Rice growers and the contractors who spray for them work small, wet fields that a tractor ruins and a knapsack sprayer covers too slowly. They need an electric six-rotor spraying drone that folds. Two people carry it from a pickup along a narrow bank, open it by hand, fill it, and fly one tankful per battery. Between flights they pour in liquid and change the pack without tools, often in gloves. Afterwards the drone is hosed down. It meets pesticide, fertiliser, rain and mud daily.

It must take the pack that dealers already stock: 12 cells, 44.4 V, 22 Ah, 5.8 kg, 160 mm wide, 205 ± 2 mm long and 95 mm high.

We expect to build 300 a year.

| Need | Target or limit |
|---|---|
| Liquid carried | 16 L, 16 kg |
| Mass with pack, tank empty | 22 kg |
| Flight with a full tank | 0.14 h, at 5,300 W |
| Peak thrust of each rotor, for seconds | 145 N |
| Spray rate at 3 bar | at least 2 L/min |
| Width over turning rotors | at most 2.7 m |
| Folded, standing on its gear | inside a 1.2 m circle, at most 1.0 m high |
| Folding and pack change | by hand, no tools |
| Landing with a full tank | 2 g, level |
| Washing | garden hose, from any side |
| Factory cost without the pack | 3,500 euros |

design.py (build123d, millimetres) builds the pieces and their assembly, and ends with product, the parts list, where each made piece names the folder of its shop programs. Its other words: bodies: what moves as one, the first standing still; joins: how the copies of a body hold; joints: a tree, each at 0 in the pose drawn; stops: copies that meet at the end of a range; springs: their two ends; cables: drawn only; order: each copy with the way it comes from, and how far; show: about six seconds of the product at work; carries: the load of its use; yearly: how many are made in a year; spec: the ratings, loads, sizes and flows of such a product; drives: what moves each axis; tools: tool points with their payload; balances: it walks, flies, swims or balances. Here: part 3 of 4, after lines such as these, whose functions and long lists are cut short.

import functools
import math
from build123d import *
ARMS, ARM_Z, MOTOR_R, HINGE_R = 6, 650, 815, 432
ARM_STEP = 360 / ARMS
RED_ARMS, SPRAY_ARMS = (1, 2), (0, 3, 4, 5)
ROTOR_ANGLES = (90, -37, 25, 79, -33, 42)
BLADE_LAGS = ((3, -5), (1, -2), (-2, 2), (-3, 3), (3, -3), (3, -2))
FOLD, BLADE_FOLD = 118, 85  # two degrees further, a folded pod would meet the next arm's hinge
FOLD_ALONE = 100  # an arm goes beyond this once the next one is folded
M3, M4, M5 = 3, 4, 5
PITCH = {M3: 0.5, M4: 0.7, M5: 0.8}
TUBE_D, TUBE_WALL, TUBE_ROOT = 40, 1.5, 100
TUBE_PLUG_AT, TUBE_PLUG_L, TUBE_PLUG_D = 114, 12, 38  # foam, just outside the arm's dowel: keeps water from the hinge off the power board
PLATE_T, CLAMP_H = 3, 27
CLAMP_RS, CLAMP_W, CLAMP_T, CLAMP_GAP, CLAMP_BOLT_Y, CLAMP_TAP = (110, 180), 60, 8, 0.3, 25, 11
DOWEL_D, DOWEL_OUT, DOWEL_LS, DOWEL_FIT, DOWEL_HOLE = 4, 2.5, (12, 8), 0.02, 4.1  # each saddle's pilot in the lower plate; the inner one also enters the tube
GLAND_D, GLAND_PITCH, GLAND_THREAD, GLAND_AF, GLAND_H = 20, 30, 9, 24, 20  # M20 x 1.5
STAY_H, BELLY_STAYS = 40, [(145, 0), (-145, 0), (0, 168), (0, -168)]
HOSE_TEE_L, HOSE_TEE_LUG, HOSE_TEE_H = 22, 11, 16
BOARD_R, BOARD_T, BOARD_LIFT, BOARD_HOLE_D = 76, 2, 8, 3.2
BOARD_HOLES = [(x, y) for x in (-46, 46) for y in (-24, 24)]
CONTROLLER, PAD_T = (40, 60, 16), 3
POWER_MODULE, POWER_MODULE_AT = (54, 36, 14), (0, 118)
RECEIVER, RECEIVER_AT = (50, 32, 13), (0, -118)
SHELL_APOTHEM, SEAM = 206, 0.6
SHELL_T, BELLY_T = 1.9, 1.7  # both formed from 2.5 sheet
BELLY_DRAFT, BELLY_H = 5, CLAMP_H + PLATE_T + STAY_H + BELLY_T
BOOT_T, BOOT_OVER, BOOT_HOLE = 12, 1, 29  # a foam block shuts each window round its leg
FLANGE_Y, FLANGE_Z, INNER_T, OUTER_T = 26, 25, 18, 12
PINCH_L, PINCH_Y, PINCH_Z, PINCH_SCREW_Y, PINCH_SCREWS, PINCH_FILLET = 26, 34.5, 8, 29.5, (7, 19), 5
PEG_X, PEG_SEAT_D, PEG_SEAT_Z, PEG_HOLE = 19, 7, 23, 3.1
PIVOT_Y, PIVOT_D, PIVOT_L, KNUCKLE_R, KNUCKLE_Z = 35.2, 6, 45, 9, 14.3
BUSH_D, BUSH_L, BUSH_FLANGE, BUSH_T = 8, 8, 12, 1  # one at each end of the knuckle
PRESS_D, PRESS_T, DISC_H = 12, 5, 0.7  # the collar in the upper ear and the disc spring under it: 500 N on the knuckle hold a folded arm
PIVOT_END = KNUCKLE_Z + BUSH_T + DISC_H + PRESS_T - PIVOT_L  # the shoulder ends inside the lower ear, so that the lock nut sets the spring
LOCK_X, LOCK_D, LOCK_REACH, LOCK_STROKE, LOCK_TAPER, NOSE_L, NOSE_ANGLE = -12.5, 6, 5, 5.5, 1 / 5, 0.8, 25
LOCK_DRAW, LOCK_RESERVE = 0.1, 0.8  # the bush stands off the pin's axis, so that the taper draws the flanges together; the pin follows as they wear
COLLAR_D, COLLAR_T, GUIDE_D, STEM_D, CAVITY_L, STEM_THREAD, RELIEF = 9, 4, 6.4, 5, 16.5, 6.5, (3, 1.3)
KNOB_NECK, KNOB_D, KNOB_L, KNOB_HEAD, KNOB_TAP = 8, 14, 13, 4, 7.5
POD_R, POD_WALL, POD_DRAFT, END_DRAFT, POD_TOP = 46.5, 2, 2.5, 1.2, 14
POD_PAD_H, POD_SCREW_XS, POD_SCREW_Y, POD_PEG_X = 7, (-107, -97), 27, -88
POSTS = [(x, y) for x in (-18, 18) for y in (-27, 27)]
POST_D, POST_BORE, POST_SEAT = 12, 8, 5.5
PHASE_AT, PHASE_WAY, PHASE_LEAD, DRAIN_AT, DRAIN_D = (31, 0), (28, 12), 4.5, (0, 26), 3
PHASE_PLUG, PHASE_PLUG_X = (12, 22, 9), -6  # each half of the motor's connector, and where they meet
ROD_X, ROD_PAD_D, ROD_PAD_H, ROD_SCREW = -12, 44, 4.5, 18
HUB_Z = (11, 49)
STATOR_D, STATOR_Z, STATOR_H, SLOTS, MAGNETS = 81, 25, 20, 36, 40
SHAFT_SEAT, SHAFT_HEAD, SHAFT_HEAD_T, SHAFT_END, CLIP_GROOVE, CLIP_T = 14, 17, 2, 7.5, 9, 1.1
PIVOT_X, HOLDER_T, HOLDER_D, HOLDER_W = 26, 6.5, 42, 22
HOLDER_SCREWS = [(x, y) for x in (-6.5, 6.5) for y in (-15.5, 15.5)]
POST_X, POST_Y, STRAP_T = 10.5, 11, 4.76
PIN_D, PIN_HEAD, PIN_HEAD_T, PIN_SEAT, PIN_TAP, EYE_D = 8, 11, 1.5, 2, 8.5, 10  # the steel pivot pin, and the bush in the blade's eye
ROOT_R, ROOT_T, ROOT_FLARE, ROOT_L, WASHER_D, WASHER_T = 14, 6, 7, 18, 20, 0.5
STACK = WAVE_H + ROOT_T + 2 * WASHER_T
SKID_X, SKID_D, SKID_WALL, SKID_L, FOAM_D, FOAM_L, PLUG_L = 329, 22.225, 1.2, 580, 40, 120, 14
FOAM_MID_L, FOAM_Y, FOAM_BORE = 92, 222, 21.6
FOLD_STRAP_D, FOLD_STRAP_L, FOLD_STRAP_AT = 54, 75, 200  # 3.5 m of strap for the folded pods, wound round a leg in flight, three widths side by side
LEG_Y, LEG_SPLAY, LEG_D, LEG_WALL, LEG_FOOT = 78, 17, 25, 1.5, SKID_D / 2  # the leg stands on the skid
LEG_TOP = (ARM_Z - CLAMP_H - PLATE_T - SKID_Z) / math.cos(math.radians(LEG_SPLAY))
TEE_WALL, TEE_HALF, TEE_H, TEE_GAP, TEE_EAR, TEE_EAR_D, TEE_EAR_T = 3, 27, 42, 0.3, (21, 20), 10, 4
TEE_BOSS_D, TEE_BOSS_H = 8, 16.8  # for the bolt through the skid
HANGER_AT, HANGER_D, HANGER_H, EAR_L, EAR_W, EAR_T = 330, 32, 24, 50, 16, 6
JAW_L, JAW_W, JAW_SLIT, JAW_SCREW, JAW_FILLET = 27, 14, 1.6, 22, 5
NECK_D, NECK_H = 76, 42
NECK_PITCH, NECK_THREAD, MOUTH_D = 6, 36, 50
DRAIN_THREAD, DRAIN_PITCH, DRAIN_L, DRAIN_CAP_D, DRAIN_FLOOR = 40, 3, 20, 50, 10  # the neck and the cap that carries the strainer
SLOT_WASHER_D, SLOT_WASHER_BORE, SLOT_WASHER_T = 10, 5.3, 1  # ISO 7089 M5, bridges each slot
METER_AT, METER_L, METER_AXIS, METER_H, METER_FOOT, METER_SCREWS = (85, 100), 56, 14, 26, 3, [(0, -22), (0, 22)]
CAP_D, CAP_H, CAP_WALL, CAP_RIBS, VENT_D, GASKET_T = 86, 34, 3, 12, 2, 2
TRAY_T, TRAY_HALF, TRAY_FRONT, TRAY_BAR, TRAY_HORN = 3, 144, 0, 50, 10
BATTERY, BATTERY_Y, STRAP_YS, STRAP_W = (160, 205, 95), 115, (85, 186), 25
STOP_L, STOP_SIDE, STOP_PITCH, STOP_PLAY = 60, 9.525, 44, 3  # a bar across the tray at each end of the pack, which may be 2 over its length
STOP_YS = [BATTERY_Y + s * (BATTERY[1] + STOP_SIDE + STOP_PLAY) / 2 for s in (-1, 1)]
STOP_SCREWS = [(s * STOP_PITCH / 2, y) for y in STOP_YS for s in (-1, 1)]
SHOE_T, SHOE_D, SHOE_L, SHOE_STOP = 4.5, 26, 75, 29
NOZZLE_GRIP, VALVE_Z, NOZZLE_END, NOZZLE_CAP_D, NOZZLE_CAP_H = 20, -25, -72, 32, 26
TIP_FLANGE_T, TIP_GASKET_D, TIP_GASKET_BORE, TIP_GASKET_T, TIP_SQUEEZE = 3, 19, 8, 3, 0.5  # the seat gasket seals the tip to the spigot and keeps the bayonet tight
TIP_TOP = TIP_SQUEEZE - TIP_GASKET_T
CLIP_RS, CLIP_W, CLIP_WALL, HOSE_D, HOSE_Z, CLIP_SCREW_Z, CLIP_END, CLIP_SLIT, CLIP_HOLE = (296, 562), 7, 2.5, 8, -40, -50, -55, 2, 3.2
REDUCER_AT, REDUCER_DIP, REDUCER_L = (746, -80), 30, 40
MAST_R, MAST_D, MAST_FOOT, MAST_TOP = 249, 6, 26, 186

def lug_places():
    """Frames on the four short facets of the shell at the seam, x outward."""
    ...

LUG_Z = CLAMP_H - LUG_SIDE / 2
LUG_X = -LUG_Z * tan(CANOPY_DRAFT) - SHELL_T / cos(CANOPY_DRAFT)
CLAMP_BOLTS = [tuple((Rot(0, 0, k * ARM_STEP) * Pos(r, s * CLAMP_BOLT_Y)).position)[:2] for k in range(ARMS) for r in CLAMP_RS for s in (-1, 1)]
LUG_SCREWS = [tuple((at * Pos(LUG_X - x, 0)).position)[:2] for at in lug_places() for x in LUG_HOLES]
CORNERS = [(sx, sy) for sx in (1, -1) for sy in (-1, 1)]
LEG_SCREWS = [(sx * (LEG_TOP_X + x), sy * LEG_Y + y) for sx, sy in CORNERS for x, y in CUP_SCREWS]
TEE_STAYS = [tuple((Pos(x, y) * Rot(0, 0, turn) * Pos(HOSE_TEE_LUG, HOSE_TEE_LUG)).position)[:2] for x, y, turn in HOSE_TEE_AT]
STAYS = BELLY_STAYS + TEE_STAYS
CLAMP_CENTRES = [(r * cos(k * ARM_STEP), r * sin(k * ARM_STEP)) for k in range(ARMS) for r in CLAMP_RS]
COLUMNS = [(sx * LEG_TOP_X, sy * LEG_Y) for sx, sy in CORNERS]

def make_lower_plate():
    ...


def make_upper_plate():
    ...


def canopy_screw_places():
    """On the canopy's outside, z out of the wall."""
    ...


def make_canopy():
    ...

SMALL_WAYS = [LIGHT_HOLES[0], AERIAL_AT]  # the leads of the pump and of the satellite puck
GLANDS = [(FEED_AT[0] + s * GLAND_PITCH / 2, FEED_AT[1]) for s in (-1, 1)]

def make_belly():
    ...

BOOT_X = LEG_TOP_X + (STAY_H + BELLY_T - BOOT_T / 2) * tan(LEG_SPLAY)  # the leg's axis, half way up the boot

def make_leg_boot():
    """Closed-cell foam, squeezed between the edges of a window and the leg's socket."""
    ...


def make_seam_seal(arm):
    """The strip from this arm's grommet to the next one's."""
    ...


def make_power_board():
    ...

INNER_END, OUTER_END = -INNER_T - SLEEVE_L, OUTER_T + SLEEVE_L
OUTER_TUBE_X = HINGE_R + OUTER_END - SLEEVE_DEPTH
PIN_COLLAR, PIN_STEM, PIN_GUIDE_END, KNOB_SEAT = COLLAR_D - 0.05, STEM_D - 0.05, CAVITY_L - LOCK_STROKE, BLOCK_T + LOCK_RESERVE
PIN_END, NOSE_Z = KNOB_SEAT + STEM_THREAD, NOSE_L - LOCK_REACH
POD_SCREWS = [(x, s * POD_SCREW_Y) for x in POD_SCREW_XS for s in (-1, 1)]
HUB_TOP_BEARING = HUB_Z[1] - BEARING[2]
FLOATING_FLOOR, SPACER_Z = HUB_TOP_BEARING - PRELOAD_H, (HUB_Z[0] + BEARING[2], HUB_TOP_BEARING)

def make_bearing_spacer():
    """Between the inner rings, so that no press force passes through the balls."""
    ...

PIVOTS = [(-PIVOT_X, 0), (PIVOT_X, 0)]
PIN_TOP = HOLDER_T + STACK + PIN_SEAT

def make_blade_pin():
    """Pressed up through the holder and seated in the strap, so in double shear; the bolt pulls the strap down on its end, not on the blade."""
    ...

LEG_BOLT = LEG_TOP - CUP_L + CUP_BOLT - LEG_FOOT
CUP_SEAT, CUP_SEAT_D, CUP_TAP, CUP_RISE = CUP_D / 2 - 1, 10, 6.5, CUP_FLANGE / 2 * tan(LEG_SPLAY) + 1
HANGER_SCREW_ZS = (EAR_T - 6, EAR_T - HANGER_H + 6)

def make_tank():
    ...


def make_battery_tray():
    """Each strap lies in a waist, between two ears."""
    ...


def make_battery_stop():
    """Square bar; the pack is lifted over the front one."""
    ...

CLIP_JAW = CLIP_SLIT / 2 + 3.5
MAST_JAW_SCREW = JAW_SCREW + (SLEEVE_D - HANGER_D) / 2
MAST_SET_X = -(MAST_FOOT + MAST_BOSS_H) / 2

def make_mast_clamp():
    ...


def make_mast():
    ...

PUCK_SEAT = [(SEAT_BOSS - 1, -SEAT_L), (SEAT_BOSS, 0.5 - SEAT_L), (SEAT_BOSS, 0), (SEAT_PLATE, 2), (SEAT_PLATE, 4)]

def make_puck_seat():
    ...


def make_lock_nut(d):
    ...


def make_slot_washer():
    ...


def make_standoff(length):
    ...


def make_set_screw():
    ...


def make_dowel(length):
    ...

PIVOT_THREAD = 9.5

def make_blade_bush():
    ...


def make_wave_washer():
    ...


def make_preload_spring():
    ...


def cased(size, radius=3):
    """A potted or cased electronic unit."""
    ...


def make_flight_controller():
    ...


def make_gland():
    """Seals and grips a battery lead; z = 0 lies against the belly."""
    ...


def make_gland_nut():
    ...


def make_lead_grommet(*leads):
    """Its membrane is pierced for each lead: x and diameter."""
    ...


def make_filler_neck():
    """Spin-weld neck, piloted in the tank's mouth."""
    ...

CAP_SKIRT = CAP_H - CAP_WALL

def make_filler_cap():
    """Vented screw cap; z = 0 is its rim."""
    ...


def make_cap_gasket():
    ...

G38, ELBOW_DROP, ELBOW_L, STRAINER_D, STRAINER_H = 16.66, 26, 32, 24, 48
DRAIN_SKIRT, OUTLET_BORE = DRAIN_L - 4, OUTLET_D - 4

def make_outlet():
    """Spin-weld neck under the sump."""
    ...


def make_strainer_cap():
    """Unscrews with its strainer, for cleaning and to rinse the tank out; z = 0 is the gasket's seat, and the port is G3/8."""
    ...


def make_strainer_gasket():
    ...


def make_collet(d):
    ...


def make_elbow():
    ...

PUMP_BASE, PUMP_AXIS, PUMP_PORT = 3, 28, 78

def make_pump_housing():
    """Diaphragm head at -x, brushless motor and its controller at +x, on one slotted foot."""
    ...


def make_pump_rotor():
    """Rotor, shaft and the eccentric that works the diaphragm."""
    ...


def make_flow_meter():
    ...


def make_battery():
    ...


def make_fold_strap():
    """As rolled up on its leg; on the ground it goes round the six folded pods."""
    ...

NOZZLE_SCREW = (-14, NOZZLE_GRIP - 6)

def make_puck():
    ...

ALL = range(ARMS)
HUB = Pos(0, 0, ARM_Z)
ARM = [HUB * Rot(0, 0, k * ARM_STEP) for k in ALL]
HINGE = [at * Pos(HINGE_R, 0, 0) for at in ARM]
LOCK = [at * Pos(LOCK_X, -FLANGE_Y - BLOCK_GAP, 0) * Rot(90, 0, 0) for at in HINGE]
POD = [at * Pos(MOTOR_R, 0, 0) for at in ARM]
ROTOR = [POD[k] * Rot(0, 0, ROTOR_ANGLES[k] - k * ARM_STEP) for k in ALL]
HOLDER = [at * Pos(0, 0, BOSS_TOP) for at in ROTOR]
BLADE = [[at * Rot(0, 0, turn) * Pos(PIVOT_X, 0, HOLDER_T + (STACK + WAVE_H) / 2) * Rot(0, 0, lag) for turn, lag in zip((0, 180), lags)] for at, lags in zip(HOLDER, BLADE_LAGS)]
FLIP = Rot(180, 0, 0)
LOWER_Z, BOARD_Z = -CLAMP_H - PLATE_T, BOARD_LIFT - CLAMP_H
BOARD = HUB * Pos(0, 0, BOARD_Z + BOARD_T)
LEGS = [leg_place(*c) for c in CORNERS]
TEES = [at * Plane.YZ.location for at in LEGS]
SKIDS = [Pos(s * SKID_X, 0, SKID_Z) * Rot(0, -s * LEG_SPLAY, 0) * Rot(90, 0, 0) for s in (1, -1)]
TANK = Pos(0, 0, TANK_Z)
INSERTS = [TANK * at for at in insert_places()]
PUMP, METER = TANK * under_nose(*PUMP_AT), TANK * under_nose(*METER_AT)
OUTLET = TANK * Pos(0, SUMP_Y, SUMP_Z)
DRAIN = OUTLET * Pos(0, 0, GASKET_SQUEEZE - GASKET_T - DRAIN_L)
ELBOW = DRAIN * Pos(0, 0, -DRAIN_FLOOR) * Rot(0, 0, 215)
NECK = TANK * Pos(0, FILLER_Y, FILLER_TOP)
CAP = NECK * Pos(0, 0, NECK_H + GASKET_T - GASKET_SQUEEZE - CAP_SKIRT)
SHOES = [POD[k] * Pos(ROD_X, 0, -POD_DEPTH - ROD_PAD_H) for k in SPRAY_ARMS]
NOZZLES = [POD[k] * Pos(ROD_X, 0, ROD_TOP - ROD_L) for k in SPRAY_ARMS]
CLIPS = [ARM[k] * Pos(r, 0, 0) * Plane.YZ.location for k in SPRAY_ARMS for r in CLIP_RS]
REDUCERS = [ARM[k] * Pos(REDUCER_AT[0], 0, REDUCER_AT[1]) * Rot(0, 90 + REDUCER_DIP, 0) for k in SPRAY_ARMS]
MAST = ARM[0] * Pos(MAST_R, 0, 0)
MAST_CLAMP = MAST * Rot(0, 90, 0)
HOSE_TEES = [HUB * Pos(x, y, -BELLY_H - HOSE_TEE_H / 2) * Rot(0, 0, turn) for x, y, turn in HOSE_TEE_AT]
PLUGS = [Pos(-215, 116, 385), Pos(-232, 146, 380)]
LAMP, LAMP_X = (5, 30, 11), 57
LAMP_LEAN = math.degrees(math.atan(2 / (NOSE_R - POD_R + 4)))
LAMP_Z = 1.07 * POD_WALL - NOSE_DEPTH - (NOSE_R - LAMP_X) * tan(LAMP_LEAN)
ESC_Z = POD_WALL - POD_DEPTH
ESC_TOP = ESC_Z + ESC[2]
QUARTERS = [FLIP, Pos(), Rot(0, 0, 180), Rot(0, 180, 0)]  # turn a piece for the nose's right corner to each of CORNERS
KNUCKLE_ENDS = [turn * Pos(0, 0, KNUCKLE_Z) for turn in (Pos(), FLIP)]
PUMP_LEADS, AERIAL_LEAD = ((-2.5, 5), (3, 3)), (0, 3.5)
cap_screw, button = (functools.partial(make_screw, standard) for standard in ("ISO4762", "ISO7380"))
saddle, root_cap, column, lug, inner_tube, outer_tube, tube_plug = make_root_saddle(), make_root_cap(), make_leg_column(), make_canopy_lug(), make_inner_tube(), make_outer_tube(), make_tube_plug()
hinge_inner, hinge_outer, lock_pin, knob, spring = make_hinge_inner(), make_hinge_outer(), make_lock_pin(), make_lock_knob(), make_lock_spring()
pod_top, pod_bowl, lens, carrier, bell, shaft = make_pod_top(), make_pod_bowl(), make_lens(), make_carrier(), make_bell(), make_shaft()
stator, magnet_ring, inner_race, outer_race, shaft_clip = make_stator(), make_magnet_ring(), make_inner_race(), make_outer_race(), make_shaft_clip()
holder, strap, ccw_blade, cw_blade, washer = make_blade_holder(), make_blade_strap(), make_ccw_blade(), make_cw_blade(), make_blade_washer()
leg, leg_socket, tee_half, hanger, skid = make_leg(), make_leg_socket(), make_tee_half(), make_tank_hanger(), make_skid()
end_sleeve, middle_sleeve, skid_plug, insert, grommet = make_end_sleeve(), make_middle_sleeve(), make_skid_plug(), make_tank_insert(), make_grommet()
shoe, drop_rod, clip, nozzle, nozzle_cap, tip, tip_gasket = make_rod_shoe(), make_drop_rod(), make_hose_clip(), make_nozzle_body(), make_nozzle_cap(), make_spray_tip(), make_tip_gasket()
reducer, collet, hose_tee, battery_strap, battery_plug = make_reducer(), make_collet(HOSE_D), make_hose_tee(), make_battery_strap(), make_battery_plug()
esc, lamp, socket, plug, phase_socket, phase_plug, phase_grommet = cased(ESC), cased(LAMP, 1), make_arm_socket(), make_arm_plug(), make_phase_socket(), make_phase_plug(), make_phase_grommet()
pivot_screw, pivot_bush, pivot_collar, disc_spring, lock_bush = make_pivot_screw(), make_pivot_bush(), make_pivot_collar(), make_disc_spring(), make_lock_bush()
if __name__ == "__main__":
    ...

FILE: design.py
    bearing_spacer, preload_spring, blade_pin, blade_bush, wave_washer = make_bearing_spacer(), make_preload_spring(), make_blade_pin(), make_blade_bush(), make_wave_washer()
    side_seal, boot, gland, gland_nut, battery_stop, (long_dowel, short_dowel) = make_seam_seal(0), make_leg_boot(), make_gland(), make_gland_nut(), make_battery_stop(), map(make_dowel, DOWEL_LS)
    stay, spacer, nut3, nut4, nut5, slot_washer = make_standoff(STAY_H), make_standoff(BOARD_LIFT), make_lock_nut(M3), make_lock_nut(M4), make_lock_nut(M5), make_slot_washer()
    assembly = Compound(children=[
        HUB * Pos(0, 0, LOWER_Z) * make_lower_plate(),  # Lower plate-1
        HUB * Pos(0, 0, CLAMP_H) * make_upper_plate(),  # Upper plate-1
        *[at * Pos(r, 0, 0) * FLIP * Plane.YZ.location * saddle for at in ARM for r in CLAMP_RS],  # Root saddle
        *[at * Pos(r, 0, 0) * Plane.YZ.location * root_cap for at in ARM for r in CLAMP_RS],  # Root cap
        *[at * Pos(CLAMP_RS[0], 0, -CLAMP_H - DOWEL_OUT) * long_dowel for at in ARM],  # Arm dowel
        *[at * Pos(CLAMP_RS[1], 0, -CLAMP_H - DOWEL_OUT) * short_dowel for at in ARM],  # Saddle dowel
        *[HUB * Pos(x, y, CLAMP_H + PLATE_T) * button(M3, 8) for x, y in CLAMP_CENTRES],  # Root cap screw
        *[HUB * Pos(x, y, CLAMP_H + PLATE_T) * cap_screw(M4, 40) for x, y in CLAMP_BOLTS],  # Root bolt
        *[HUB * Pos(x, y, LOWER_Z) * FLIP * button(M4, 12) for x, y in CLAMP_BOLTS],  # Saddle screw
        *[HUB * Pos(x, y) * column for x, y in COLUMNS],  # Leg column
        *[HUB * at * Pos(LUG_X, 0, LUG_Z) * lug for at in lug_places()],  # Canopy lug
        *[HUB * Pos(x, y, CLAMP_H + PLATE_T) * button(M3, 10) for x, y in LUG_SCREWS],  # Lug screw
        HUB * make_canopy(),  # Canopy-1
        *[HUB * at * button(M3, 8) for at in canopy_screw_places()],  # Canopy screw
        HUB * Rot(0, 180, 0) * make_belly(),  # Belly-1
        *[HUB * Pos(x, y, LOWER_Z - STAY_H) * stay for x, y in STAYS],  # Belly stay
        *[HUB * Pos(x, y, -CLAMP_H) * button(M3, 8) for x, y in STAYS],  # Stay screw
        *[HUB * Pos(x, y, -BELLY_H) * FLIP * button(M3, 8) for x, y in BELLY_STAYS],  # Belly screw
        *[at * Pos(SHELL_APOTHEM, 0, 0) * Rot(0, 90, 0) * grommet for at in ARM],  # Grommet
        *[HUB * turn * side_seal for turn in QUARTERS],  # Side seal
        HUB * make_seam_seal(1),  # Nose seal-1
        HUB * make_seam_seal(4),  # Tail seal-1
        *[HUB * Pos(sx * BOOT_X, sy * LEG_Y, BOOT_T / 2 - BELLY_H) * turn * boot for (sx, sy), turn in zip(CORNERS, QUARTERS)],  # Leg boot
        *[HUB * Pos(x, y, -BELLY_H) * gland for x, y in GLANDS],  # Feed gland
        *[HUB * Pos(x, y, BELLY_T - BELLY_H) * Rot(0, 0, 90) * gland_nut for x, y in GLANDS],  # Gland nut
        HUB * Pos(*SMALL_WAYS[0], -BELLY_H) * make_lead_grommet(*PUMP_LEADS),  # Lead grommet-1
        HUB * Pos(*SMALL_WAYS[1], -BELLY_H) * make_lead_grommet(AERIAL_LEAD),  # Aerial grommet-1
        HUB * Pos(0, 0, BOARD_Z) * make_power_board(),  # Power board-1
        *[HUB * Pos(x, y, -CLAMP_H) * spacer for x, y in BOARD_HOLES],  # Board spacer
        *[HUB * Pos(x, y, LOWER_Z) * FLIP * button(M3, 6) for x, y in BOARD_HOLES],  # Spacer screw
        *[BOARD * Pos(x, y) * button(M3, 6) for x, y in BOARD_HOLES],  # Board screw
        *[BOARD * Rot(0, 0, k * ARM_STEP) * Pos(BOARD_R, 0) * socket for k in ALL],  # Arm socket
        *[BOARD * Rot(0, 0, k * ARM_STEP) * Pos(BOARD_R, 0) * plug for k in ALL],  # Arm plug
        BOARD * cased((*CONTROLLER[:2], PAD_T)),  # Damping pad-1
        BOARD * Pos(0, 0, PAD_T) * make_flight_controller(),  # Flight controller-1
        HUB * Pos(*POWER_MODULE_AT, CLAMP_H + PLATE_T) * cased(POWER_MODULE),  # Power module-1
        HUB * Pos(*RECEIVER_AT, CLAMP_H + PLATE_T) * cased(RECEIVER),  # Receiver-1
        *[at * Pos(TUBE_ROOT, 0, 0) * inner_tube for at in ARM],  # Inner tube
        *[at * Pos(TUBE_PLUG_AT, 0, 0) * tube_plug for at in ARM],  # Tube plug
        *[at * Pos(OUTER_TUBE_X, 0, 0) * outer_tube for at in ARM],  # Outer tube
        *[HINGE[k] * hinge_inner for k in SPRAY_ARMS],  # Hinge inner
        *[HINGE[k] * hinge_outer for k in SPRAY_ARMS],  # Hinge outer
        *[HINGE[k] * hinge_inner for k in RED_ARMS],  # Red hinge inner
        *[HINGE[k] * hinge_outer for k in RED_ARMS],  # Red hinge outer
        *[at * Pos(INNER_END + x, PINCH_SCREW_Y, PINCH_Z) * cap_screw(M4, 16) for at in HINGE for x in PINCH_SCREWS],  # Inner pinch screw
        *[at * Pos(OUTER_END - x, PINCH_SCREW_Y, PINCH_Z) * cap_screw(M4, 16) for at in HINGE for x in PINCH_SCREWS],  # Outer pinch screw
        *[at * Pos(INNER_END + PEG_X, 0, PEG_SEAT_Z) * button(M3, 5) for at in HINGE],  # Inner locating screw
        *[at * Pos(OUTER_END - PEG_X, 0, PEG_SEAT_Z) * button(M3, 5) for at in HINGE],  # Outer locating screw
        *[at * Pos(0, PIVOT_Y, PIVOT_END) * pivot_screw for at in HINGE],  # Pivot pin
        *[at * Pos(0, PIVOT_Y, -FLANGE_Z) * FLIP * nut5 for at in HINGE],  # Pivot nut
        *[at * Pos(0, PIVOT_Y) * end * pivot_bush for at in HINGE for end in KNUCKLE_ENDS],  # Pivot bush
        *[at * Pos(0, PIVOT_Y, KNUCKLE_Z + BUSH_T) * disc_spring for at in HINGE],  # Disc spring
        *[at * Pos(0, PIVOT_Y, KNUCKLE_Z + BUSH_T + DISC_H) * pivot_collar for at in HINGE],  # Pivot collar
        *[at * Pos(LOCK_X - LOCK_DRAW, -FLANGE_Y) * Rot(90, 0, 0) * lock_bush for at in HINGE],  # Lock bush
        *[at * lock_pin for at in LOCK],  # Lock pin
        *[at * Pos(0, 0, COLLAR_T) * spring for at in LOCK],  # Lock spring
        *[at * Pos(0, 0, KNOB_SEAT) * knob for at in LOCK],  # Lock knob

        *[at * pod_top for at in POD],  # Pod top
        *[at * FLIP * pod_bowl for at in POD],  # Pod bowl
        *[at * FLIP * lens for at in POD],  # Lens
        *[at * Pos(LAMP_X, 0, LAMP_Z) * Rot(0, -LAMP_LEAN, 0) * lamp for at in POD],  # Lamp
        *[at * Pos(0, 0, ESC_Z) * esc for at in POD],  # Speed controller
        *[at * Pos(PHASE_PLUG_X, 0, ESC_TOP) * phase_socket for at in POD],  # Phase socket
        *[at * Pos(PHASE_PLUG_X, 0, ESC_TOP) * phase_plug for at in POD],  # Phase plug
        *[at * Pos(*PHASE_AT, POD_TOP) * phase_grommet for at in POD],  # Phase grommet
        *[at * Pos(x, y, POD_PAD_H) * cap_screw(M3, 14) for at in POD for x, y in POD_SCREWS],  # Pod screw
        *[at * Pos(POD_PEG_X, 0, PEG_SEAT_Z + 1) * button(M3, 6) for at in POD],  # Pod locating screw
        *[at * Pos(x, y, -POST_SEAT) * FLIP * cap_screw(M4, 25) for at in POD for x, y in POSTS],  # Motor screw
        *[at * carrier for at in POD],  # Stator carrier
        *[at * stator for at in POD],  # Stator
        *[at * Pos(0, 0, z) * outer_race for at in POD for z in (HUB_Z[0], HUB_TOP_BEARING)],  # Outer race
        *[at * Pos(0, 0, z) * inner_race for at in ROTOR for z in (HUB_Z[0], HUB_TOP_BEARING)],  # Inner race
        *[at * bearing_spacer for at in ROTOR],  # Bearing spacer
        *[at * Pos(0, 0, FLOATING_FLOOR) * preload_spring for at in POD],  # Preload spring
        *[at * bell for at in ROTOR],  # Bell
        *[at * magnet_ring for at in ROTOR],  # Magnet ring
        *[at * shaft for at in ROTOR],  # Motor shaft
        *[at * Pos(0, 0, HUB_Z[0] - CLIP_T) * shaft_clip for at in ROTOR],  # Shaft clip
        *[at * holder for at in HOLDER],  # Blade holder
        *[at * Pos(x, y, HOLDER_T) * cap_screw(M3, 12) for at in HOLDER for x, y in HOLDER_SCREWS],  # Holder screw
        *[at * ccw_blade for pair in BLADE[::2] for at in pair],  # CCW blade
        *[at * cw_blade for pair in BLADE[1::2] for at in pair],  # CW blade
        *[at * blade_bush for pair in BLADE for at in pair],  # Blade bush
        *[at * Pos(x, y) * blade_pin for at in HOLDER for x, y in PIVOTS],  # Blade pin
        *[at * Pos(x, y, HOLDER_T) * wave_washer for at in HOLDER for x, y in PIVOTS],  # Wave washer
        *[at * Pos(0, 0, z) * washer for pair in BLADE for z in (-ROOT_T / 2 - WASHER_T, ROOT_T / 2) for at in pair],  # Blade washer
        *[at * Pos(0, 0, HOLDER_T + STACK) * strap for at in HOLDER],  # Blade strap
        *[at * Pos(x, y, HOLDER_T + STACK + STRAP_T) * button(M5, 10) for at in HOLDER for x, y in PIVOTS],  # Blade bolt
        *[at * Pos(0, 0, HOLDER_T + STACK + STRAP_T) * button(M4, 12) for at in HOLDER],  # Strap screw
        *[at * Pos(0, 0, LEG_TOP) * leg_socket for at in LEGS],  # Leg socket
        *[HUB * Pos(x, y, CLAMP_H + PLATE_T) * cap_screw(M4, 65) for x, y in LEG_SCREWS],  # Socket screw
        *[at * Pos(0, 0, LEG_FOOT) * leg for at in LEGS],  # Leg
        *[at * Pos(0, -CUP_SEAT, LEG_FOOT + LEG_BOLT) * Rot(90, 0, 0) * cap_screw(M4, 35) for at in LEGS],  # Leg bolt
        *[at * Pos(0, CUP_SEAT, LEG_FOOT + LEG_BOLT) * Rot(-90, 0, 0) * nut4 for at in LEGS],  # Leg nut
        *[at * Pos(0, 0, HANGER_AT) * hanger for at in LEGS],  # Tank hanger
        *[at * Pos(JAW_SCREW, -JAW_W / 2, HANGER_AT + z) * Rot(90, 0, 0) * cap_screw(M3, 14) for at in LEGS for z in HANGER_SCREW_ZS],  # Hanger screw
        *[at * turn * tee_half for at in TEES for turn in (Pos(), Rot(0, 180, 0))],  # Tee half
        *[at * Pos(s * TEE_EAR[0], TEE_EAR[1], TEE_EAR_T) * cap_screw(M3, 14) for at in TEES for s in (-1, 1)],  # Tee screw
        *[at * Pos(s * TEE_EAR[0], TEE_EAR[1], -TEE_EAR_T) * FLIP * nut3 for at in TEES for s in (-1, 1)],  # Tee nut
        *[at * Pos(0, 0, TEE_BOSS_H) * cap_screw(M3, 40) for at in TEES],  # Skid bolt
        *[at * Pos(0, 0, -TEE_BOSS_H) * FLIP * nut3 for at in TEES],  # Skid nut
        *[at * skid for at in SKIDS],  # Skid
        *[at * middle_sleeve for at in SKIDS],  # Middle sleeve
        *[at * Pos(0, 0, s * FOAM_Y) * end_sleeve for at in SKIDS for s in (1, -1)],  # End sleeve
        *[at * turn * Pos(0, 0, SKID_L / 2) * skid_plug for at in SKIDS for turn in (Pos(), FLIP)],  # Skid plug
        TANK * make_tank(),  # Tank-1
        *[at * insert for at in INSERTS],  # Tank insert
        *[at * Pos(0, 0, EAR_T) * cap_screw(M5, 14) for at in INSERTS[:4]],  # Tank screw
        *[at * Pos(0, 0, TRAY_T) * slot_washer for at in INSERTS[4:8]],  # Tray washer
        *[at * Pos(0, 0, TRAY_T + SLOT_WASHER_T) * cap_screw(M5, 10) for at in INSERTS[4:8]],  # Tray screw
        *[at * Pos(0, 0, PUMP_BASE) * slot_washer for at in INSERTS[8:12]],  # Pump washer
        *[at * Pos(0, 0, PUMP_BASE + SLOT_WASHER_T) * cap_screw(M5, 10) for at in INSERTS[8:12]],  # Pump screw
        NECK * make_filler_neck(),  # Filler neck-1
        CAP * make_filler_cap(),  # Filler cap-1
        CAP * Pos(0, 0, CAP_SKIRT - GASKET_T) * make_cap_gasket(),  # Cap gasket-1
        OUTLET * make_outlet(),  # Outlet-1
        DRAIN * make_strainer_cap(),  # Strainer cap-1
        DRAIN * make_strainer_gasket(),  # Strainer gasket-1
        ELBOW * make_elbow(),  # Elbow-1
        ELBOW * Pos(ELBOW_L, 0, -ELBOW_DROP) * Rot(0, 90, 0) * make_collet(12),  # Elbow collet-1
        PUMP * make_pump_housing(),  # Pump housing-1
        PUMP * make_pump_rotor(),  # Pump rotor-1
        METER * make_flow_meter(),  # Flow meter-1
        *[at * Pos(0, 0, METER_FOOT) * slot_washer for at in INSERTS[12:14]],  # Meter washer
        *[at * Pos(0, 0, METER_FOOT + SLOT_WASHER_T) * cap_screw(M5, 10) for at in INSERTS[12:14]],  # Meter screw
        *[at * hose_tee for at in HOSE_TEES],  # Hose tee
        *[HUB * Pos(x, y, -BELLY_H - HOSE_TEE_H) * FLIP * cap_screw(M3, 25) for x, y in TEE_STAYS],  # Hose tee screw
        TANK * make_battery_tray(),  # Battery tray-1
        *[TANK * Pos(0, y, TRAY_T + STOP_SIDE / 2) * battery_stop for y in STOP_YS],  # Battery stop
        *[TANK * Pos(x, y) * FLIP * button(M4, 12) for x, y in STOP_SCREWS],  # Stop screw
        TANK * Pos(0, BATTERY_Y, TRAY_T) * make_battery(),  # Battery-1
        *[TANK * Pos(0, y, TRAY_T) * battery_strap for y in STRAP_YS],  # Battery strap
        LEGS[0] * Pos(0, 0, FOLD_STRAP_AT) * make_fold_strap(),  # Fold strap-1
        PLUGS[0] * battery_plug,  # Plus plug-1
        PLUGS[1] * battery_plug,  # Minus plug-1
        *[at * shoe for at in SHOES],  # Rod shoe
        *[at * Pos(s * ROD_SCREW, 0, -SHOE_T) * FLIP * cap_screw(M3, 10) for at in SHOES for s in (-1, 1)],  # Shoe screw
        *[at * Pos(0, 0, -SHOE_STOP) * drop_rod for at in SHOES],  # Drop rod
        *[at * nozzle for at in NOZZLES],  # Nozzle body
        *[at * Pos(NOZZLE_SCREW[0], -5, NOZZLE_SCREW[1]) * Rot(90, 0, 0) * cap_screw(M3, 10) for at in NOZZLES],  # Nozzle screw
        *[at * Pos(0, 0, NOZZLE_END) * nozzle_cap for at in NOZZLES],  # Nozzle cap
        *[at * Pos(0, 0, NOZZLE_END) * Rot(0, 0, -k * ARM_STEP) * tip for k, at in zip(SPRAY_ARMS, NOZZLES)],  # Spray tip
        *[at * Pos(0, 0, NOZZLE_END + TIP_TOP - TIP_SQUEEZE / 2) * tip_gasket for at in NOZZLES],  # Tip gasket
        *[at * clip for at in CLIPS],  # Hose clip
        *[at * Pos(-CLIP_JAW, CLIP_SCREW_Z, 0) * Rot(0, -90, 0) * button(M3, 14) for at in CLIPS],  # Clip screw
        *[at * Pos(CLIP_JAW, CLIP_SCREW_Z, 0) * Rot(0, 90, 0) * nut3 for at in CLIPS],  # Clip nut
        *[at * reducer for at in REDUCERS],  # Reducer
        *[at * turn * Pos(0, 0, REDUCER_L / 2) * collet for at in REDUCERS for turn in (Pos(), FLIP)],  # Reducer collet
        MAST_CLAMP * make_mast_clamp(),  # Mast clamp-1
        MAST_CLAMP * Pos(MAST_JAW_SCREW, -JAW_W / 2, 0) * Rot(90, 0, 0) * cap_screw(M3, 14),  # Mast clamp screw-1
        MAST_CLAMP * Pos(MAST_SET_X, -MAST_D / 2 - 4, 0) * Rot(90, 0, 0) * make_set_screw(),  # Mast set screw-1
        MAST * Pos(0, 0, MAST_FOOT) * make_mast(),  # Mast-1
        MAST * Pos(0, 0, MAST_TOP) * make_puck_seat(),  # Puck seat-1
        MAST * Pos(0, 0, MAST_TOP + PUCK_SEAT[-1][1]) * make_puck(),  # Satellite puck-1
    ])


# ================================================================ the product
def point(at, x=0, y=0, z=0):
    return [round(v, 3) for v in (at * Pos(x, y, z)).position]


def way(at, x=0, y=0, z=0):
    return [round(v, 5) for v in (at * Pos(x, y, z)).position - at.position]


def nth(name, k, each=1):
    """The copies of the k-th set, where each set has so many."""
    return [f"{name}-{k * each + i + 1}" for i in range(each)]


def one(name, k):
    return nth(name, k)[0]


def hinge(half, k):
    return one(f"Red hinge {half}", RED_ARMS.index(k)) if k in RED_ARMS else one(f"Hinge {half}", SPRAY_ARMS.index(k))


def blades(k):
    return nth("CW blade" if k % 2 else "CCW blade", k // 2, 2)


def spray(k, *names):
    """The named copies of the spray gear on arm k, one each or (name, how many); none on the red arms."""
    return [c for n in names for c in nth(n if isinstance(n, str) else n[0], SPRAY_ARMS.index(k), 1 if isinstance(n, str) else n[1])] if k in SPRAY_ARMS else []


def put(copies, come=None, travel=30, **more):
    return {"put": [copies] if isinstance(copies, str) else copies, **({"from": come, "travel": travel} if come else {}), **more}


def group(name, *steps):
    return {"group": name, "steps": list(steps)}


def moulded(blade, bush):
    return group(f"{blade} round its bush", put(bush), put(blade, UP, 10)), put(f"@{blade} round its bush", UP)


def made(material, finish, folder=None, **more):
    return {"folder": folder, "material": material, "finish": finish, **more}


def bought(name, finish=None, material=None, grams=None, **more):
    return {"bought": name, **{key: v for key, v in (("finish", finish), ("material", material), ("grams", grams)) if v}, **more}


def thread(male, d, start, end, pitch=None):
    return {"male": male, "d": d, "pitch": pitch or PITCH[d], "from": list(start), "to": list(end)}


UP, DOWN = [0, 0, 1], [0, 0, -1]
ALU, CARBON, NYLON, STAINLESS = "aluminium 6061-T6", "phenolic laminate", "PA6-GF30", "stainless steel 303"
ANODISED, RED_ANODISED = "black anodised", "#c8261e anodised"
BLACK, WEAVE, BLACK_PLASTIC, WHITE, BLUE = "#121214 paint", "#26262b plastic", "#17171a plastic", "#f3f2fa plastic", "#2a55d4 plastic"
ELBOW_NAME, REDUCER_NAME = "push-in elbow G3/8 to 12 mm hose", "push-in hose coupling 8 to 6 mm"
PUMP_NAME, NOZZLE_NAME = "diaphragm pump 5 L/min with brushless motor 44 V 60 W and controller", "nozzle body for 20 mm tube with anti-drip valve and quarter-turn cap"
MOTOR_NAME = "frameless brushless outrunner motor 8120, 36 slots, 40 magnets, 100 rpm/V, 44 V 80 A, potted"
PHASE_NAME, GLAND_NAME = "keyed three-pole motor connector 80 A", "nylon cable gland M20 x 1.5 for 8 to 13 mm, with sealing washer"

# Every screw that has no lock nut, and each lock knob and pivot nut, is set with medium thread locker, which is not listed as a join
PIECES = {
    "Lower plate": made(CARBON, WEAVE), "Upper plate": made(CARBON, WEAVE), "Root saddle": made(ALU, ANODISED), "Root cap": made(ALU, ANODISED),
    "Leg column": made(ALU, "aluminium"), "Canopy lug": made(ALU, "aluminium"),
    "Canopy": made("ASA", WHITE), "Belly": made("ASA", WHITE), "Power board": made("FR4", "black plastic"),
    "Inner tube": made(CARBON, WEAVE), "Outer tube": made(CARBON, WEAVE),
    "Hinge inner": made(ALU, ANODISED), "Hinge outer": made(ALU, ANODISED), "Red hinge inner": made(ALU, RED_ANODISED, "hinge_inner"), "Red hinge outer": made(ALU, RED_ANODISED, "hinge_outer"),
    "Lock pin": made("stainless steel 420", "stainless steel", threads=[thread(True, M4, (0, 0, KNOB_SEAT), (0, 0, PIN_END))]),
    "Lock bush": made("phosphor bronze", "bronze"), "Pivot collar": made(STAINLESS, "stainless steel"),
    "Lock knob": made(ALU, "aluminium", threads=[thread(False, M4, (0, 0, 0), (0, 0, KNOB_TAP))]), "Lock spring": made("stainless steel 304", "stainless steel"),
    "Pod top": made("aluminium A380", BLACK), "Pod bowl": made("aluminium A380", BLACK), "Lens": made("PC", "#e6e3de plastic"),
    "Stator carrier": made(ALU, ANODISED), "Bell": made(ALU, ANODISED), "Motor shaft": made("stainless steel 420", "stainless steel"), "Bearing spacer": made(ALU, "aluminium"),
    "Blade pin": made(STAINLESS, "stainless steel", threads=[thread(False, M5, (0, 0, PIN_TOP), (0, 0, PIN_TOP - PIN_TAP))]),
    "Blade holder": made(ALU, ANODISED), "Blade strap": made(ALU, ANODISED), "CCW blade": made(NYLON, "#2b2c33 plastic"), "CW blade": made(NYLON, "#2b2c33 plastic"),
    "Leg": made(CARBON, WEAVE), "Leg socket": made(ALU, ANODISED), "Tee half": made(NYLON, BLACK_PLASTIC), "Tank hanger": made(ALU, ANODISED),
    "Skid": made(ALU, "aluminium"), "End sleeve": made("foam", "#222226 plastic"), "Middle sleeve": made("foam", "#222226 plastic"),
    "Tank": made("HDPE", "#ecebee plastic"), "Battery tray": made(CARBON, BLACK_PLASTIC), "Battery stop": made(ALU, ANODISED), "Leg boot": made("foam", "#222226 plastic"), "Tube plug": made("foam", "#222226 plastic"),
    "Rod shoe": made(NYLON, BLACK_PLASTIC), "Drop rod": made(CARBON, WEAVE), "Hose clip": made("PA6", BLACK_PLASTIC),
    "Mast clamp": made(ALU, ANODISED), "Mast": made(CARBON, WEAVE), "Puck seat": made(ALU, ANODISED),
    "Stator": bought(MOTOR_NAME, "copper", "steel", 320),
    "Magnet ring": bought(MOTOR_NAME, BLACK, "steel", 135),
    "Outer race": bought("BEARING 6901"), "Inner race": bought("BEARING 6901"), "Shaft clip": bought("DIN6799 9"),
    "Preload spring": bought("wave spring washer for a 24 mm bearing bore, 1.8 free, 50 N at 1 mm", "steel", "stainless spring steel 301", 0.3),
    "Speed controller": bought("potted field-oriented speed controller 44 V 80 A", BLACK_PLASTIC, "epoxy", 75),
    "Phase socket": bought(PHASE_NAME + ", socket", "#f0b400 plastic", "PA6", 4), "Phase plug": bought(PHASE_NAME + ", plug", "#f0b400 plastic", "PA6", 4),
    "Phase grommet": bought("slit oval grommet 12 x 28 for three leads", "black rubber", "rubber EPDM", 1),
    "Lamp": bought("potted LED navigation lamp 5 V 1 W", "white plastic", "epoxy", 4),
    "Blade washer": bought("PTFE-faced steel thrust washer 8 x 20 x 0.5", BLACK_PLASTIC, "steel", 1), "Wave washer": bought("DIN137 M8"),
    "Blade bush": bought("moulding-in sleeve 8 x 10 x 6, knurled", "bronze", "phosphor bronze", 1.5),
    "Pivot pin": bought("hardened stainless shoulder screw 6 x 45, M5", "stainless steel", "stainless steel 420", 13, threads=[thread(True, M5, (0, 0, 0), (0, 0, -PIVOT_THREAD))]), "Pivot nut": bought("ISO7040 M5"),
    "Pivot bush": bought("flanged plain bush 6 x 8 x 8", "bronze", "phosphor bronze", 1.9), "Disc spring": bought("stainless disc spring 12 x 6.2 x 0.6, 0.95 free", "stainless steel", "stainless spring steel 301", 0.4),
    "Arm dowel": bought("ISO2338 4x12"), "Saddle dowel": bought("ISO2338 4x8"),
    "Grommet": bought("grommet 39 x 48", "black rubber", "rubber EPDM", 11),
    "Feed gland": bought(GLAND_NAME, BLACK_PLASTIC, "PA6", 8, threads=[thread(True, GLAND_D, (0, 0, 0), (0, 0, GLAND_THREAD), 1.5)]),
    "Gland nut": bought("nylon lock nut M20 x 1.5", BLACK_PLASTIC, "PA6", 1.5, threads=[thread(False, GLAND_D, (0, 0, 0), (0, 0, 5), 1.5)]),
    **{f"{side} seal": bought("self-adhesive EPDM strip 14 x 2, cut to length", "black rubber", "rubber EPDM", 6) for side in ("Side", "Nose", "Tail")},
    **{name: bought("membrane grommet for a 16 mm hole", "black rubber", "rubber EPDM", 1) for name in ("Lead grommet", "Aerial grommet")},
    "Skid plug": bought("ribbed end plug for 22 mm tube", "black rubber", "rubber EPDM", 9),
    "Belly stay": bought("hexagon spacer M3 x 40", "aluminium", ALU, 2, threads=[thread(False, M3, (0, 0, 0), (0, 0, STAY_H))]),
    "Board spacer": bought("hexagon spacer M3 x 8", "aluminium", ALU, 0.4, threads=[thread(False, M3, (0, 0, 0), (0, 0, BOARD_LIFT))]),
    "Arm socket": bought("XT90PW socket 90 A", "#f0b400 plastic", "PA6", 8), "Arm plug": bought("XT90 plug 90 A", "#f0b400 plastic", "PA6", 7),
    "Damping pad": bought("self-adhesive damping foam pad 40 x 60 x 3", "grey plastic", "foam", 2),
    "Flight controller": bought("crop-spraying flight controller 5 V 3 W with gyros, accelerometers and barometer, sealed case and sockets", "#2c2f36 paint", "aluminium", 85),
    "Power module": bought("power module 44 V to 5 V 3 A with fuse and voltage sensing", "#2c2f36 paint", "aluminium", 45),
    "Receiver": bought("2.4 GHz radio receiver and data link 5 V 1 W", BLACK_PLASTIC, "ABS", 22),
    "Satellite puck": bought("satellite receiver and compass 5 V 0.5 W", "white plastic", "ASA", 45),
    "Battery": bought("lithium polymer pack 12S 44.4 V 22 Ah 25C with protection board and thermistor", "#c9cacf plastic", "lithium polymer", 5800),
    "Battery strap": bought("hook-and-loop webbing strap 25 x 600", "#1a1a1c plastic", "fabric", 14),
    "Fold strap": bought("hook-and-loop webbing strap 25 x 3500", "#1a1a1c plastic", "fabric", 82),
    "Plus plug": bought("single-pole anti-spark connector pair for 4 AWG, 200 A, 400 A for 30 s, red", "#c8202c plastic", "PA6", 45),
    "Minus plug": bought("single-pole connector pair for 4 AWG, 200 A, 400 A for 30 s, black", BLACK_PLASTIC, "PA6", 45),
    "Tank insert": bought("INSERT M5x9.5"), "Tray washer": bought("ISO7089 M5", "blackened steel"), **{name: bought("ISO7089 M5", "stainless steel") for name in ("Pump washer", "Meter washer")},
    "Filler neck": bought("spin-weld tank neck, 76 mm thread", "#ecebee plastic", "HDPE", 42, threads=[thread(True, NECK_D, (0, 0, NECK_H - NECK_THREAD), (0, 0, NECK_H), NECK_PITCH)]),
    "Filler cap": bought("vented tank cap, 76 mm thread", WHITE, "PP", 42, threads=[thread(False, NECK_D, (0, 0, 0), (0, 0, CAP_SKIRT), NECK_PITCH)]),
    "Cap gasket": bought("flat gasket 64 x 76.5 x 2", "#e8d8c8 plastic", "rubber EPDM", 3),
    "Outlet": bought("spin-weld tank neck, 40 mm thread", WHITE, "HDPE", 12, threads=[thread(True, DRAIN_THREAD, (0, 0, -3), (0, 0, -DRAIN_L), DRAIN_PITCH)]),
    "Strainer cap": bought("tank outlet cap, 40 mm thread, with 80-mesh strainer and G3/8 port", WHITE, "PP", 24,
                           threads=[thread(False, DRAIN_THREAD, (0, 0, 0), (0, 0, DRAIN_SKIRT), DRAIN_PITCH), thread(False, G38, (0, 0, -DRAIN_FLOOR), (0, 0, 0), 1.337)]),
    "Strainer gasket": bought("flat gasket 30 x 40.4 x 2", "black rubber", "rubber EPDM", 1.3),
    "Elbow": bought(ELBOW_NAME, BLACK_PLASTIC, "acetal (POM)", 24, threads=[thread(True, G38, (0, 0, 0), (0, 0, 9), 1.337)]), "Elbow collet": bought(ELBOW_NAME, BLUE, "acetal (POM)", 1),
    "Reducer": bought(REDUCER_NAME, BLACK_PLASTIC, "acetal (POM)", 7), "Reducer collet": bought(REDUCER_NAME, BLUE, "acetal (POM)", 0.5),
    "Hose tee": bought("push-in hose tee 8 mm with mounting hole", BLACK_PLASTIC, "acetal (POM)", 11), "Flow meter": bought("pulse flow meter 0.2 to 6 L/min 5 V", "white plastic", "acetal (POM)", 35),
    "Pump housing": bought(PUMP_NAME, BLACK_PLASTIC, NYLON, 290), "Pump rotor": bought(PUMP_NAME, "steel", "steel", 90),
    "Nozzle body": bought(NOZZLE_NAME, BLACK_PLASTIC, "acetal (POM)", 42, threads=[thread(False, M3, (NOZZLE_SCREW[0], 0.6, NOZZLE_SCREW[1]), (NOZZLE_SCREW[0], 5, NOZZLE_SCREW[1]))]),
    "Nozzle cap": bought(NOZZLE_NAME, "#19c49a plastic", "acetal (POM)", 9), "Spray tip": bought("flat fan spray tip 110-015", "#19c49a plastic", "acetal (POM)", 2),
    "Tip gasket": bought("flat seat gasket 8 x 19 x 3 for a quarter-turn nozzle cap", "black rubber", "rubber EPDM", 0.8),
    "Leg nut": bought("ISO10511 M4"), "Tee nut": bought("ISO10511 M3"), "Skid nut": bought("ISO10511 M3"), "Mast set screw": bought("ISO4026 M3x4"), "Clip nut": bought("ISO10511 M3", "blackened steel"),
    **{name: bought(size, "stainless steel") for size, names in {
        "ISO4762 M3x10": ["Shoe screw", "Nozzle screw"], "ISO4762 M3x25": ["Hose tee screw"], "ISO4762 M3x12": ["Holder screw"], "ISO4762 M3x14": ["Pod screw", "Hanger screw", "Tee screw", "Mast clamp screw"],
        "ISO4762 M4x65": ["Socket screw"], "ISO4762 M4x16": ["Inner pinch screw", "Outer pinch screw"], "ISO4762 M4x25": ["Motor screw"], "ISO4762 M4x40": ["Root bolt"],
        "ISO4762 M5x10": ["Pump screw", "Meter screw"], "ISO4762 M5x14": ["Tank screw"], "ISO7380 M3x6": ["Spacer screw", "Board screw"], "ISO7380 M3x8": ["Canopy screw", "Stay screw", "Belly screw", "Root cap screw"],
        "ISO7380 M3x10": ["Lug screw"], "ISO4762 M3x40": ["Skid bolt"], "ISO7380 M4x12": ["Stop screw", "Saddle screw", "Strap screw"], "ISO4762 M4x35": ["Leg bolt"]}.items() for name in names},
    **{name: bought(size, "blackened steel") for name, size in {"Inner locating screw": "ISO7380 M3x5", "Outer locating screw": "ISO7380 M3x5", "Pod locating screw": "ISO7380 M3x6",
                                                                "Clip screw": "ISO7380 M3x14", "Blade bolt": "ISO7380 M5x10", "Tray screw": "ISO4762 M5x10"}.items()},
}
for name, piece in PIECES.items():
    if "folder" in piece:
        piece["folder"] = piece["folder"] or name.lower().replace(" ", "_")

BODIES, JOINS, JOINTS, STOPS, SPRINGS, DRIVES, ARM_STEPS, PROPELLER_STEPS = {"frame": []}, [], [], [], [], [], [], []
PARKED = {f"rotor {k + 1}": 90 - (ROTOR_ANGLES[k] - k * ARM_STEP) % 360 for k in ALL}
FOLDED_BLADES = {f"blade {k + 1}{letter}": s * BLADE_FOLD - lag for k in ALL for letter, s, lag in zip("ab", (1, -1), BLADE_LAGS[k])}
PULLED = {f"lock {k + 1}": LOCK_STROKE for k in ALL}
for k in ALL:
    n, out, back, left, right = k + 1, way(ARM[k], 1), way(ARM[k], -1), way(ARM[k], 0, 1), way(ARM[k], 0, -1)
    arm, lock, rotor, inner, outer = f"arm {n}", f"lock {n}", f"rotor {n}", hinge("inner", k), hinge("outer", k)
    its = lambda *names: [c for name in names for c in (nth(name, k) if isinstance(name, str) else nth(name[0], k, name[1]))]
    clips, clip_screws, clip_nuts = (spray(k, (name, 2)) for name in ("Hose clip", "Clip screw", "Clip nut"))
    races = list(zip(its(("Outer race", 2)), its(("Inner race", 2))))
    BODIES[arm] = [outer, *its("Outer tube", ("Outer pinch screw", 2), "Outer locating screw", "Pivot pin", "Pivot nut", "Pivot collar", "Disc spring", "Lock spring", "Pod top", "Pod bowl", "Lens", "Lamp",
                               "Speed controller", "Phase socket", "Phase plug", "Phase grommet", ("Pod screw", 4), "Pod locating screw", ("Motor screw", 4), "Stator carrier", "Stator", ("Outer race", 2),
                               "Preload spring"), *clips[1:], *clip_screws[1:], *clip_nuts[1:],
                   *spray(k, "Rod shoe", ("Shoe screw", 2), "Drop rod", "Nozzle body", "Nozzle screw", "Nozzle cap", "Spray tip", "Tip gasket", "Reducer", ("Reducer collet", 2))]
    BODIES[lock] = its("Lock pin", "Lock knob")
    BODIES[rotor] = its("Bell", "Magnet ring", "Motor shaft", ("Inner race", 2), "Bearing spacer", "Shaft clip", "Blade holder", ("Holder screw", 4), ("Blade pin", 2), ("Wave washer", 2), ("Blade washer", 4),
                        "Blade strap", ("Blade bolt", 2), "Strap screw")
    JOINTS += [{"name": f"fold {n}", "type": "hinge", "on": "frame", "moves": arm, "at": point(HINGE[k], 0, PIVOT_Y), "axis": UP, "range": [0, FOLD],
                "after": {**PARKED, **FOLDED_BLADES, **PULLED, f"fold {n % ARMS + 1}": FOLD_ALONE}, "holds_by": its("Lock pin", "Lock bush")},
               {"name": lock, "type": "slide", "on": arm, "moves": lock, "at": point(LOCK[k]), "axis": right, "range": [0, LOCK_STROKE]},
               {"name": rotor, "type": "hinge", "on": arm, "moves": rotor, "at": point(POD[k], 0, 0, STATOR_Z), "axis": UP}]
    for i, name in enumerate((f"blade {n}a", f"blade {n}b")):
        BODIES[name] = [blades(k)[i], its(("Blade bush", 2))[i]]
        JOINS += [[*BODIES[name], "overmould"], [its(("Blade pin", 2))[i], one("Blade holder", k), "press"]]
        JOINTS.append({"name": name, "type": "hinge", "on": rotor, "moves": name, "at": point(BLADE[k][i]), "axis": UP, "range": [s * BLADE_FOLD - BLADE_LAGS[k][i] for s in (-1, 1)],
                       "holds_by": [its(("Blade washer", 4))[i], blades(k)[i]]})
    STOPS += [{"joint": f"fold {n}", "at": at, "between": [outer, inner]} for at in (0, FOLD)]
    STOPS += [{"joint": lock, "at": 0, "between": its("Lock pin", "Lock bush")}, {"joint": lock, "at": LOCK_STROKE, "between": [one("Lock pin", k), outer]}]
    SPRINGS.append({"copy": one("Lock spring", k), "from": [lock, point(LOCK[k], 0, 0, COLLAR_T)], "to": [arm, point(LOCK[k], 0, 0, CAVITY_L)]})
    DRIVES.append({"joint": rotor, "by": its("Stator", "Magnet ring"), "rated": 3, "peak": 6, "speed": 3800 * 6})
    JOINS += [[inner, one("Inner tube", k), "clamp"], [outer, one("Outer tube", k), "clamp"], [*its("Grommet", "Inner tube"), "press"], [*its("Tube plug", "Inner tube"), "press"], *[[bush, inner, "press"] for bush in its(("Pivot bush", 2), "Lock bush")],
              *[[dowel, saddle, "press"] for dowel, saddle in zip(its("Arm dowel", "Saddle dowel"), its(("Root saddle", 2)))],
              [*its("Phase socket", "Speed controller"), "glue"], [*its("Phase grommet", "Pod top"), "snap"],
              [*its("Lens", "Pod bowl"), "glue"], [*its("Lamp", "Pod bowl"), "glue"], [*its("Speed controller", "Pod bowl"), "glue"],
              [*its("Stator", "Stator carrier"), "glue"], [*its("Magnet ring", "Bell"), "glue"], [*its("Motor shaft", "Bell"), "press"],
              [one("Arm socket", k), "Power board-1", "solder"],
              [*its("Arm plug", "Arm socket"), "press"], [*its("Phase plug", "Phase socket"), "press"],  # held by their spring contacts, and pulled out by hand
              *[[half, one("Inner tube", k), "clamp"] for half in its(("Root saddle", 2), ("Root cap", 2))], *[[half, one("Outer tube", k), "clamp"] for half in its("Pod top", "Pod bowl")],
              [races[0][0], one("Stator carrier", k), "press"], *[[race, one("Motor shaft", k), "press"] for _, race in races],
              *[[clip, tube, "clamp"] for clip, tube in zip(clips, its("Inner tube", "Outer tube"))]]
    drop = []
    if k in SPRAY_ARMS:
        JOINS += [[*spray(k, "Drop rod", "Rod shoe"), "glue"], [*spray(k, "Nozzle body", "Drop rod"), "clamp"]]
        drop = [put(clips[1], back, 140), put(clip_screws[1], right), put(clip_nuts[1], left), put(spray(k, "Rod shoe"), DOWN), put(spray(k, ("Shoe screw", 2)), DOWN), put(spray(k, "Drop rod"), DOWN, 60),
                put(spray(k, "Nozzle body"), DOWN), put(spray(k, "Nozzle screw"), right), group(f"tip {n}", put(spray(k, "Nozzle cap")), put(spray(k, "Spray tip"), UP), put(spray(k, "Tip gasket"), UP)),
                put(f"@tip {n}", DOWN, turn={"at": point(POD[k], ROD_X), "axis": UP, "angle": -90})]
    mast = [put("Mast clamp-1", back, 170), put("Mast clamp screw-1", right)] if k == 0 else []
    pulled = {copy: [LOCK_STROKE * v for v in right] for copy in BODIES[lock]}
    ARM_STEPS += [
        group(f"bell {n}", put(its("Bell")), put(its("Motor shaft"), UP, 60), put(its("Magnet ring"), DOWN, 50), put(list(races[1]), DOWN, 50), put(its("Bearing spacer"), DOWN, 50)),
        group(f"motor {n}", put(its("Stator carrier")), put(list(races[0]), DOWN), put(its("Preload spring"), UP), put(its("Stator"), UP, 40), put(f"@bell {n}", UP, 60),
              put(its("Shaft clip"), way(ROTOR[k], -1))),
        group(f"head {n}", put(its("Pod top")), put(its("Phase grommet"), UP, 10), put(f"@motor {n}", UP)),  # the motor's plug hangs through the roof, and goes in before the pod is shut
        group(f"knuckle {n}", put(inner), put(its(("Pivot bush", 2))[0], UP, 15), put(its(("Pivot bush", 2))[1], DOWN, 15), put(its("Lock bush"), right, 15)),
        group(f"hinge {n}", put(outer), put(its("Lock spring"), left, 20), put(its("Lock pin"), left, 30), put(its("Lock knob"), right),
              put(f"@knuckle {n}", back, 30, aside=pulled), put(its("Disc spring"), UP), put(its("Pivot collar"), UP), put(its("Pivot pin"), UP, 70), put(its("Pivot nut"), DOWN)),
        group(f"whole arm {n}", put(its("Pod bowl")), put(its("Lens"), UP), put(its("Lamp"), UP), put(its("Speed controller"), UP, 40), put(its("Phase socket"), UP), put(its("Outer tube"), UP),
              put(its("Phase plug"), out, 8), put(f"@head {n}", UP, 40), put(its(("Pod screw", 4)), UP), put(its("Pod locating screw"), UP), put(its(("Motor screw", 4)), DOWN, 60), *drop,
              put(f"@hinge {n}", back, 60), put(its("Outer locating screw"), UP), put(its(("Outer pinch screw", 2)), UP),
              put(its("Inner tube"), back, 60), put(its("Inner locating screw"), UP), put(its(("Inner pinch screw", 2)), UP),
              *[step for clip, screw, nut in zip(clips[:1], clip_screws, clip_nuts) for step in (put(clip, back, 220), put(screw, right), put(nut, left))], *mast, put(its("Grommet"), back, 130), put(its("Tube plug"), back, 40)),
        put(f"@whole arm {n}", UP, 60)]
    PROPELLER_STEPS += [group(f"holder {n}", put(its("Blade holder")), put(its(("Blade pin", 2)), DOWN)), put(f"@holder {n}", UP), put(its(("Holder screw", 4)), UP), put(its(("Wave washer", 2)), UP),
                        put(its(("Blade washer", 4))[:2], UP), *[step for letter in "ab" for step in moulded(*BODIES[f"blade {n}{letter}"])], put(its(("Blade washer", 4))[2:], UP),
                        put(its("Blade strap"), UP), put(its(("Blade bolt", 2), "Strap screw"), UP)]

SEALS = [*nth("Side seal", 0, 4), "Nose seal-1", "Tail seal-1"]
BODIES.update({"pump rotor": ["Pump rotor-1"], "cap": ["Filler cap-1", "Cap gasket-1"]})
JOINTS += [{"name": "pump", "type": "hinge", "on": "frame", "moves": "pump rotor", "at": point(PUMP, 0, 0, PUMP_AXIS), "axis": way(PUMP, 1)},
           {"name": "cap", "type": "screw", "on": "frame", "moves": "cap", "at": point(CAP), "axis": UP, "pitch": NECK_PITCH, "range": [0, 1800], "comes_out": True}]
DRIVES.append({"joint": "pump", "by": ["Pump housing-1", "Pump rotor-1"], "rated": 0.15, "peak": 0.3, "speed": 3000 * 6})

# The pad, the controller, the power module, the receiver and the puck are held by double-sided tape: "glue"
# The outlet and the filler neck are spin-welded: "weld"
# The phase socket is potted into its speed controller, and the seam's seals are self-adhesive: "glue"
# The battery straps and the fold strap close by hook and loop: "tie"; the battery straps are "wound" in the order, and the fold strap goes on its leg as a roll
JOINS += [["Damping pad-1", "Power board-1", "glue"], ["Flight controller-1", "Damping pad-1", "glue"], ["Power module-1", "Upper plate-1", "glue"], ["Receiver-1", "Upper plate-1", "glue"],
          ["Outlet-1", "Tank-1", "weld"], ["Filler neck-1", "Tank-1", "weld"], ["Cap gasket-1", "Filler cap-1", "press"], ["Mast clamp-1", "Inner tube-1", "clamp"], ["Puck seat-1", "Mast-1", "glue"], ["Satellite puck-1", "Puck seat-1", "glue"],
          ["Strainer gasket-1", "Strainer cap-1", "press"], *[[seal, "Belly-1", "glue"] for seal in SEALS], *[[one("Leg boot", i), one("Leg socket", i), "press"] for i in range(4)],
          *[[insert, "Tank-1", "press"] for insert in nth("Tank insert", 0, len(INSERTS))], *[[s, held, "tie"] for s in nth("Battery strap", 0, 2) for held in ("Battery-1", "Battery tray-1")], ["Fold strap-1", "Leg-1", "tie"],
          *[[one("Tank hanger", i), one("Leg", i), "clamp"] for i in range(4)],
          *[[half, one("Leg", i), "clamp"] for i in range(4) for half in nth("Tee half", i, 2)],
          *[[c, one("Skid", i), "press"] for i in range(2) for c in nth("Middle sleeve", i) + nth("End sleeve", i, 2) + nth("Skid plug", i, 2)]]

GEAR_STEPS = []
for i, at in enumerate(LEGS):
    up, down = way(at, 0, 0, 1), way(at, 0, 0, -1)
    GEAR_STEPS += [group(f"leg {i + 1}", put(one("Leg socket", i)), put(one("Leg boot", i), down, 60), put(one("Leg", i), down, 60), put(one("Leg bolt", i), way(at, 0, -1), 40), put(one("Leg nut", i), way(at, 0, 1))),
                   put(one("Tank hanger", i), down), put(one("Tank screw", i), down), put(f"@leg {i + 1}", up, 350), put(nth("Hanger screw", i, 2), way(at, 0, -1))]
GEAR_STEPS.append(put("Fold strap-1", way(LEGS[0], 0, 0, -1), 280))  # over the leg's foot, before the skid closes it
for i in range(2):
    ends = list(zip(nth("End sleeve", i, 2), nth("Skid plug", i, 2), ([0, -1, 0], [0, 1, 0])))
    GEAR_STEPS += [group(f"skid {i + 1}", put(one("Skid", i)), put(one("Middle sleeve", i), [0, 1, 0], 350), *[put(c, come, 140) for *pair, come in ends for c in pair]), put(f"@skid {i + 1}", DOWN)]
for i, at in enumerate(LEGS):
    outside, inside = way(at, 1), way(at, -1)
    GEAR_STEPS += [put(nth("Tee half", i, 2)[0], outside), put(nth("Tee half", i, 2)[1], inside), put(nth("Tee screw", i, 2) + nth("Skid bolt", i), outside, 40),
                   put(nth("Tee nut", i, 2) + nth("Skid nut", i), inside)]
HALVES = ARMS * len(CLAMP_RS)
SADDLE_STEPS = [step for k in ALL for saddle, dowel in zip(nth("Root saddle", k, 2), (one("Arm dowel", k), one("Saddle dowel", k)))
                for step in (group(f"{saddle} with its dowel", put(saddle), put(dowel, DOWN, 15)), put(f"@{saddle} with its dowel", UP))]
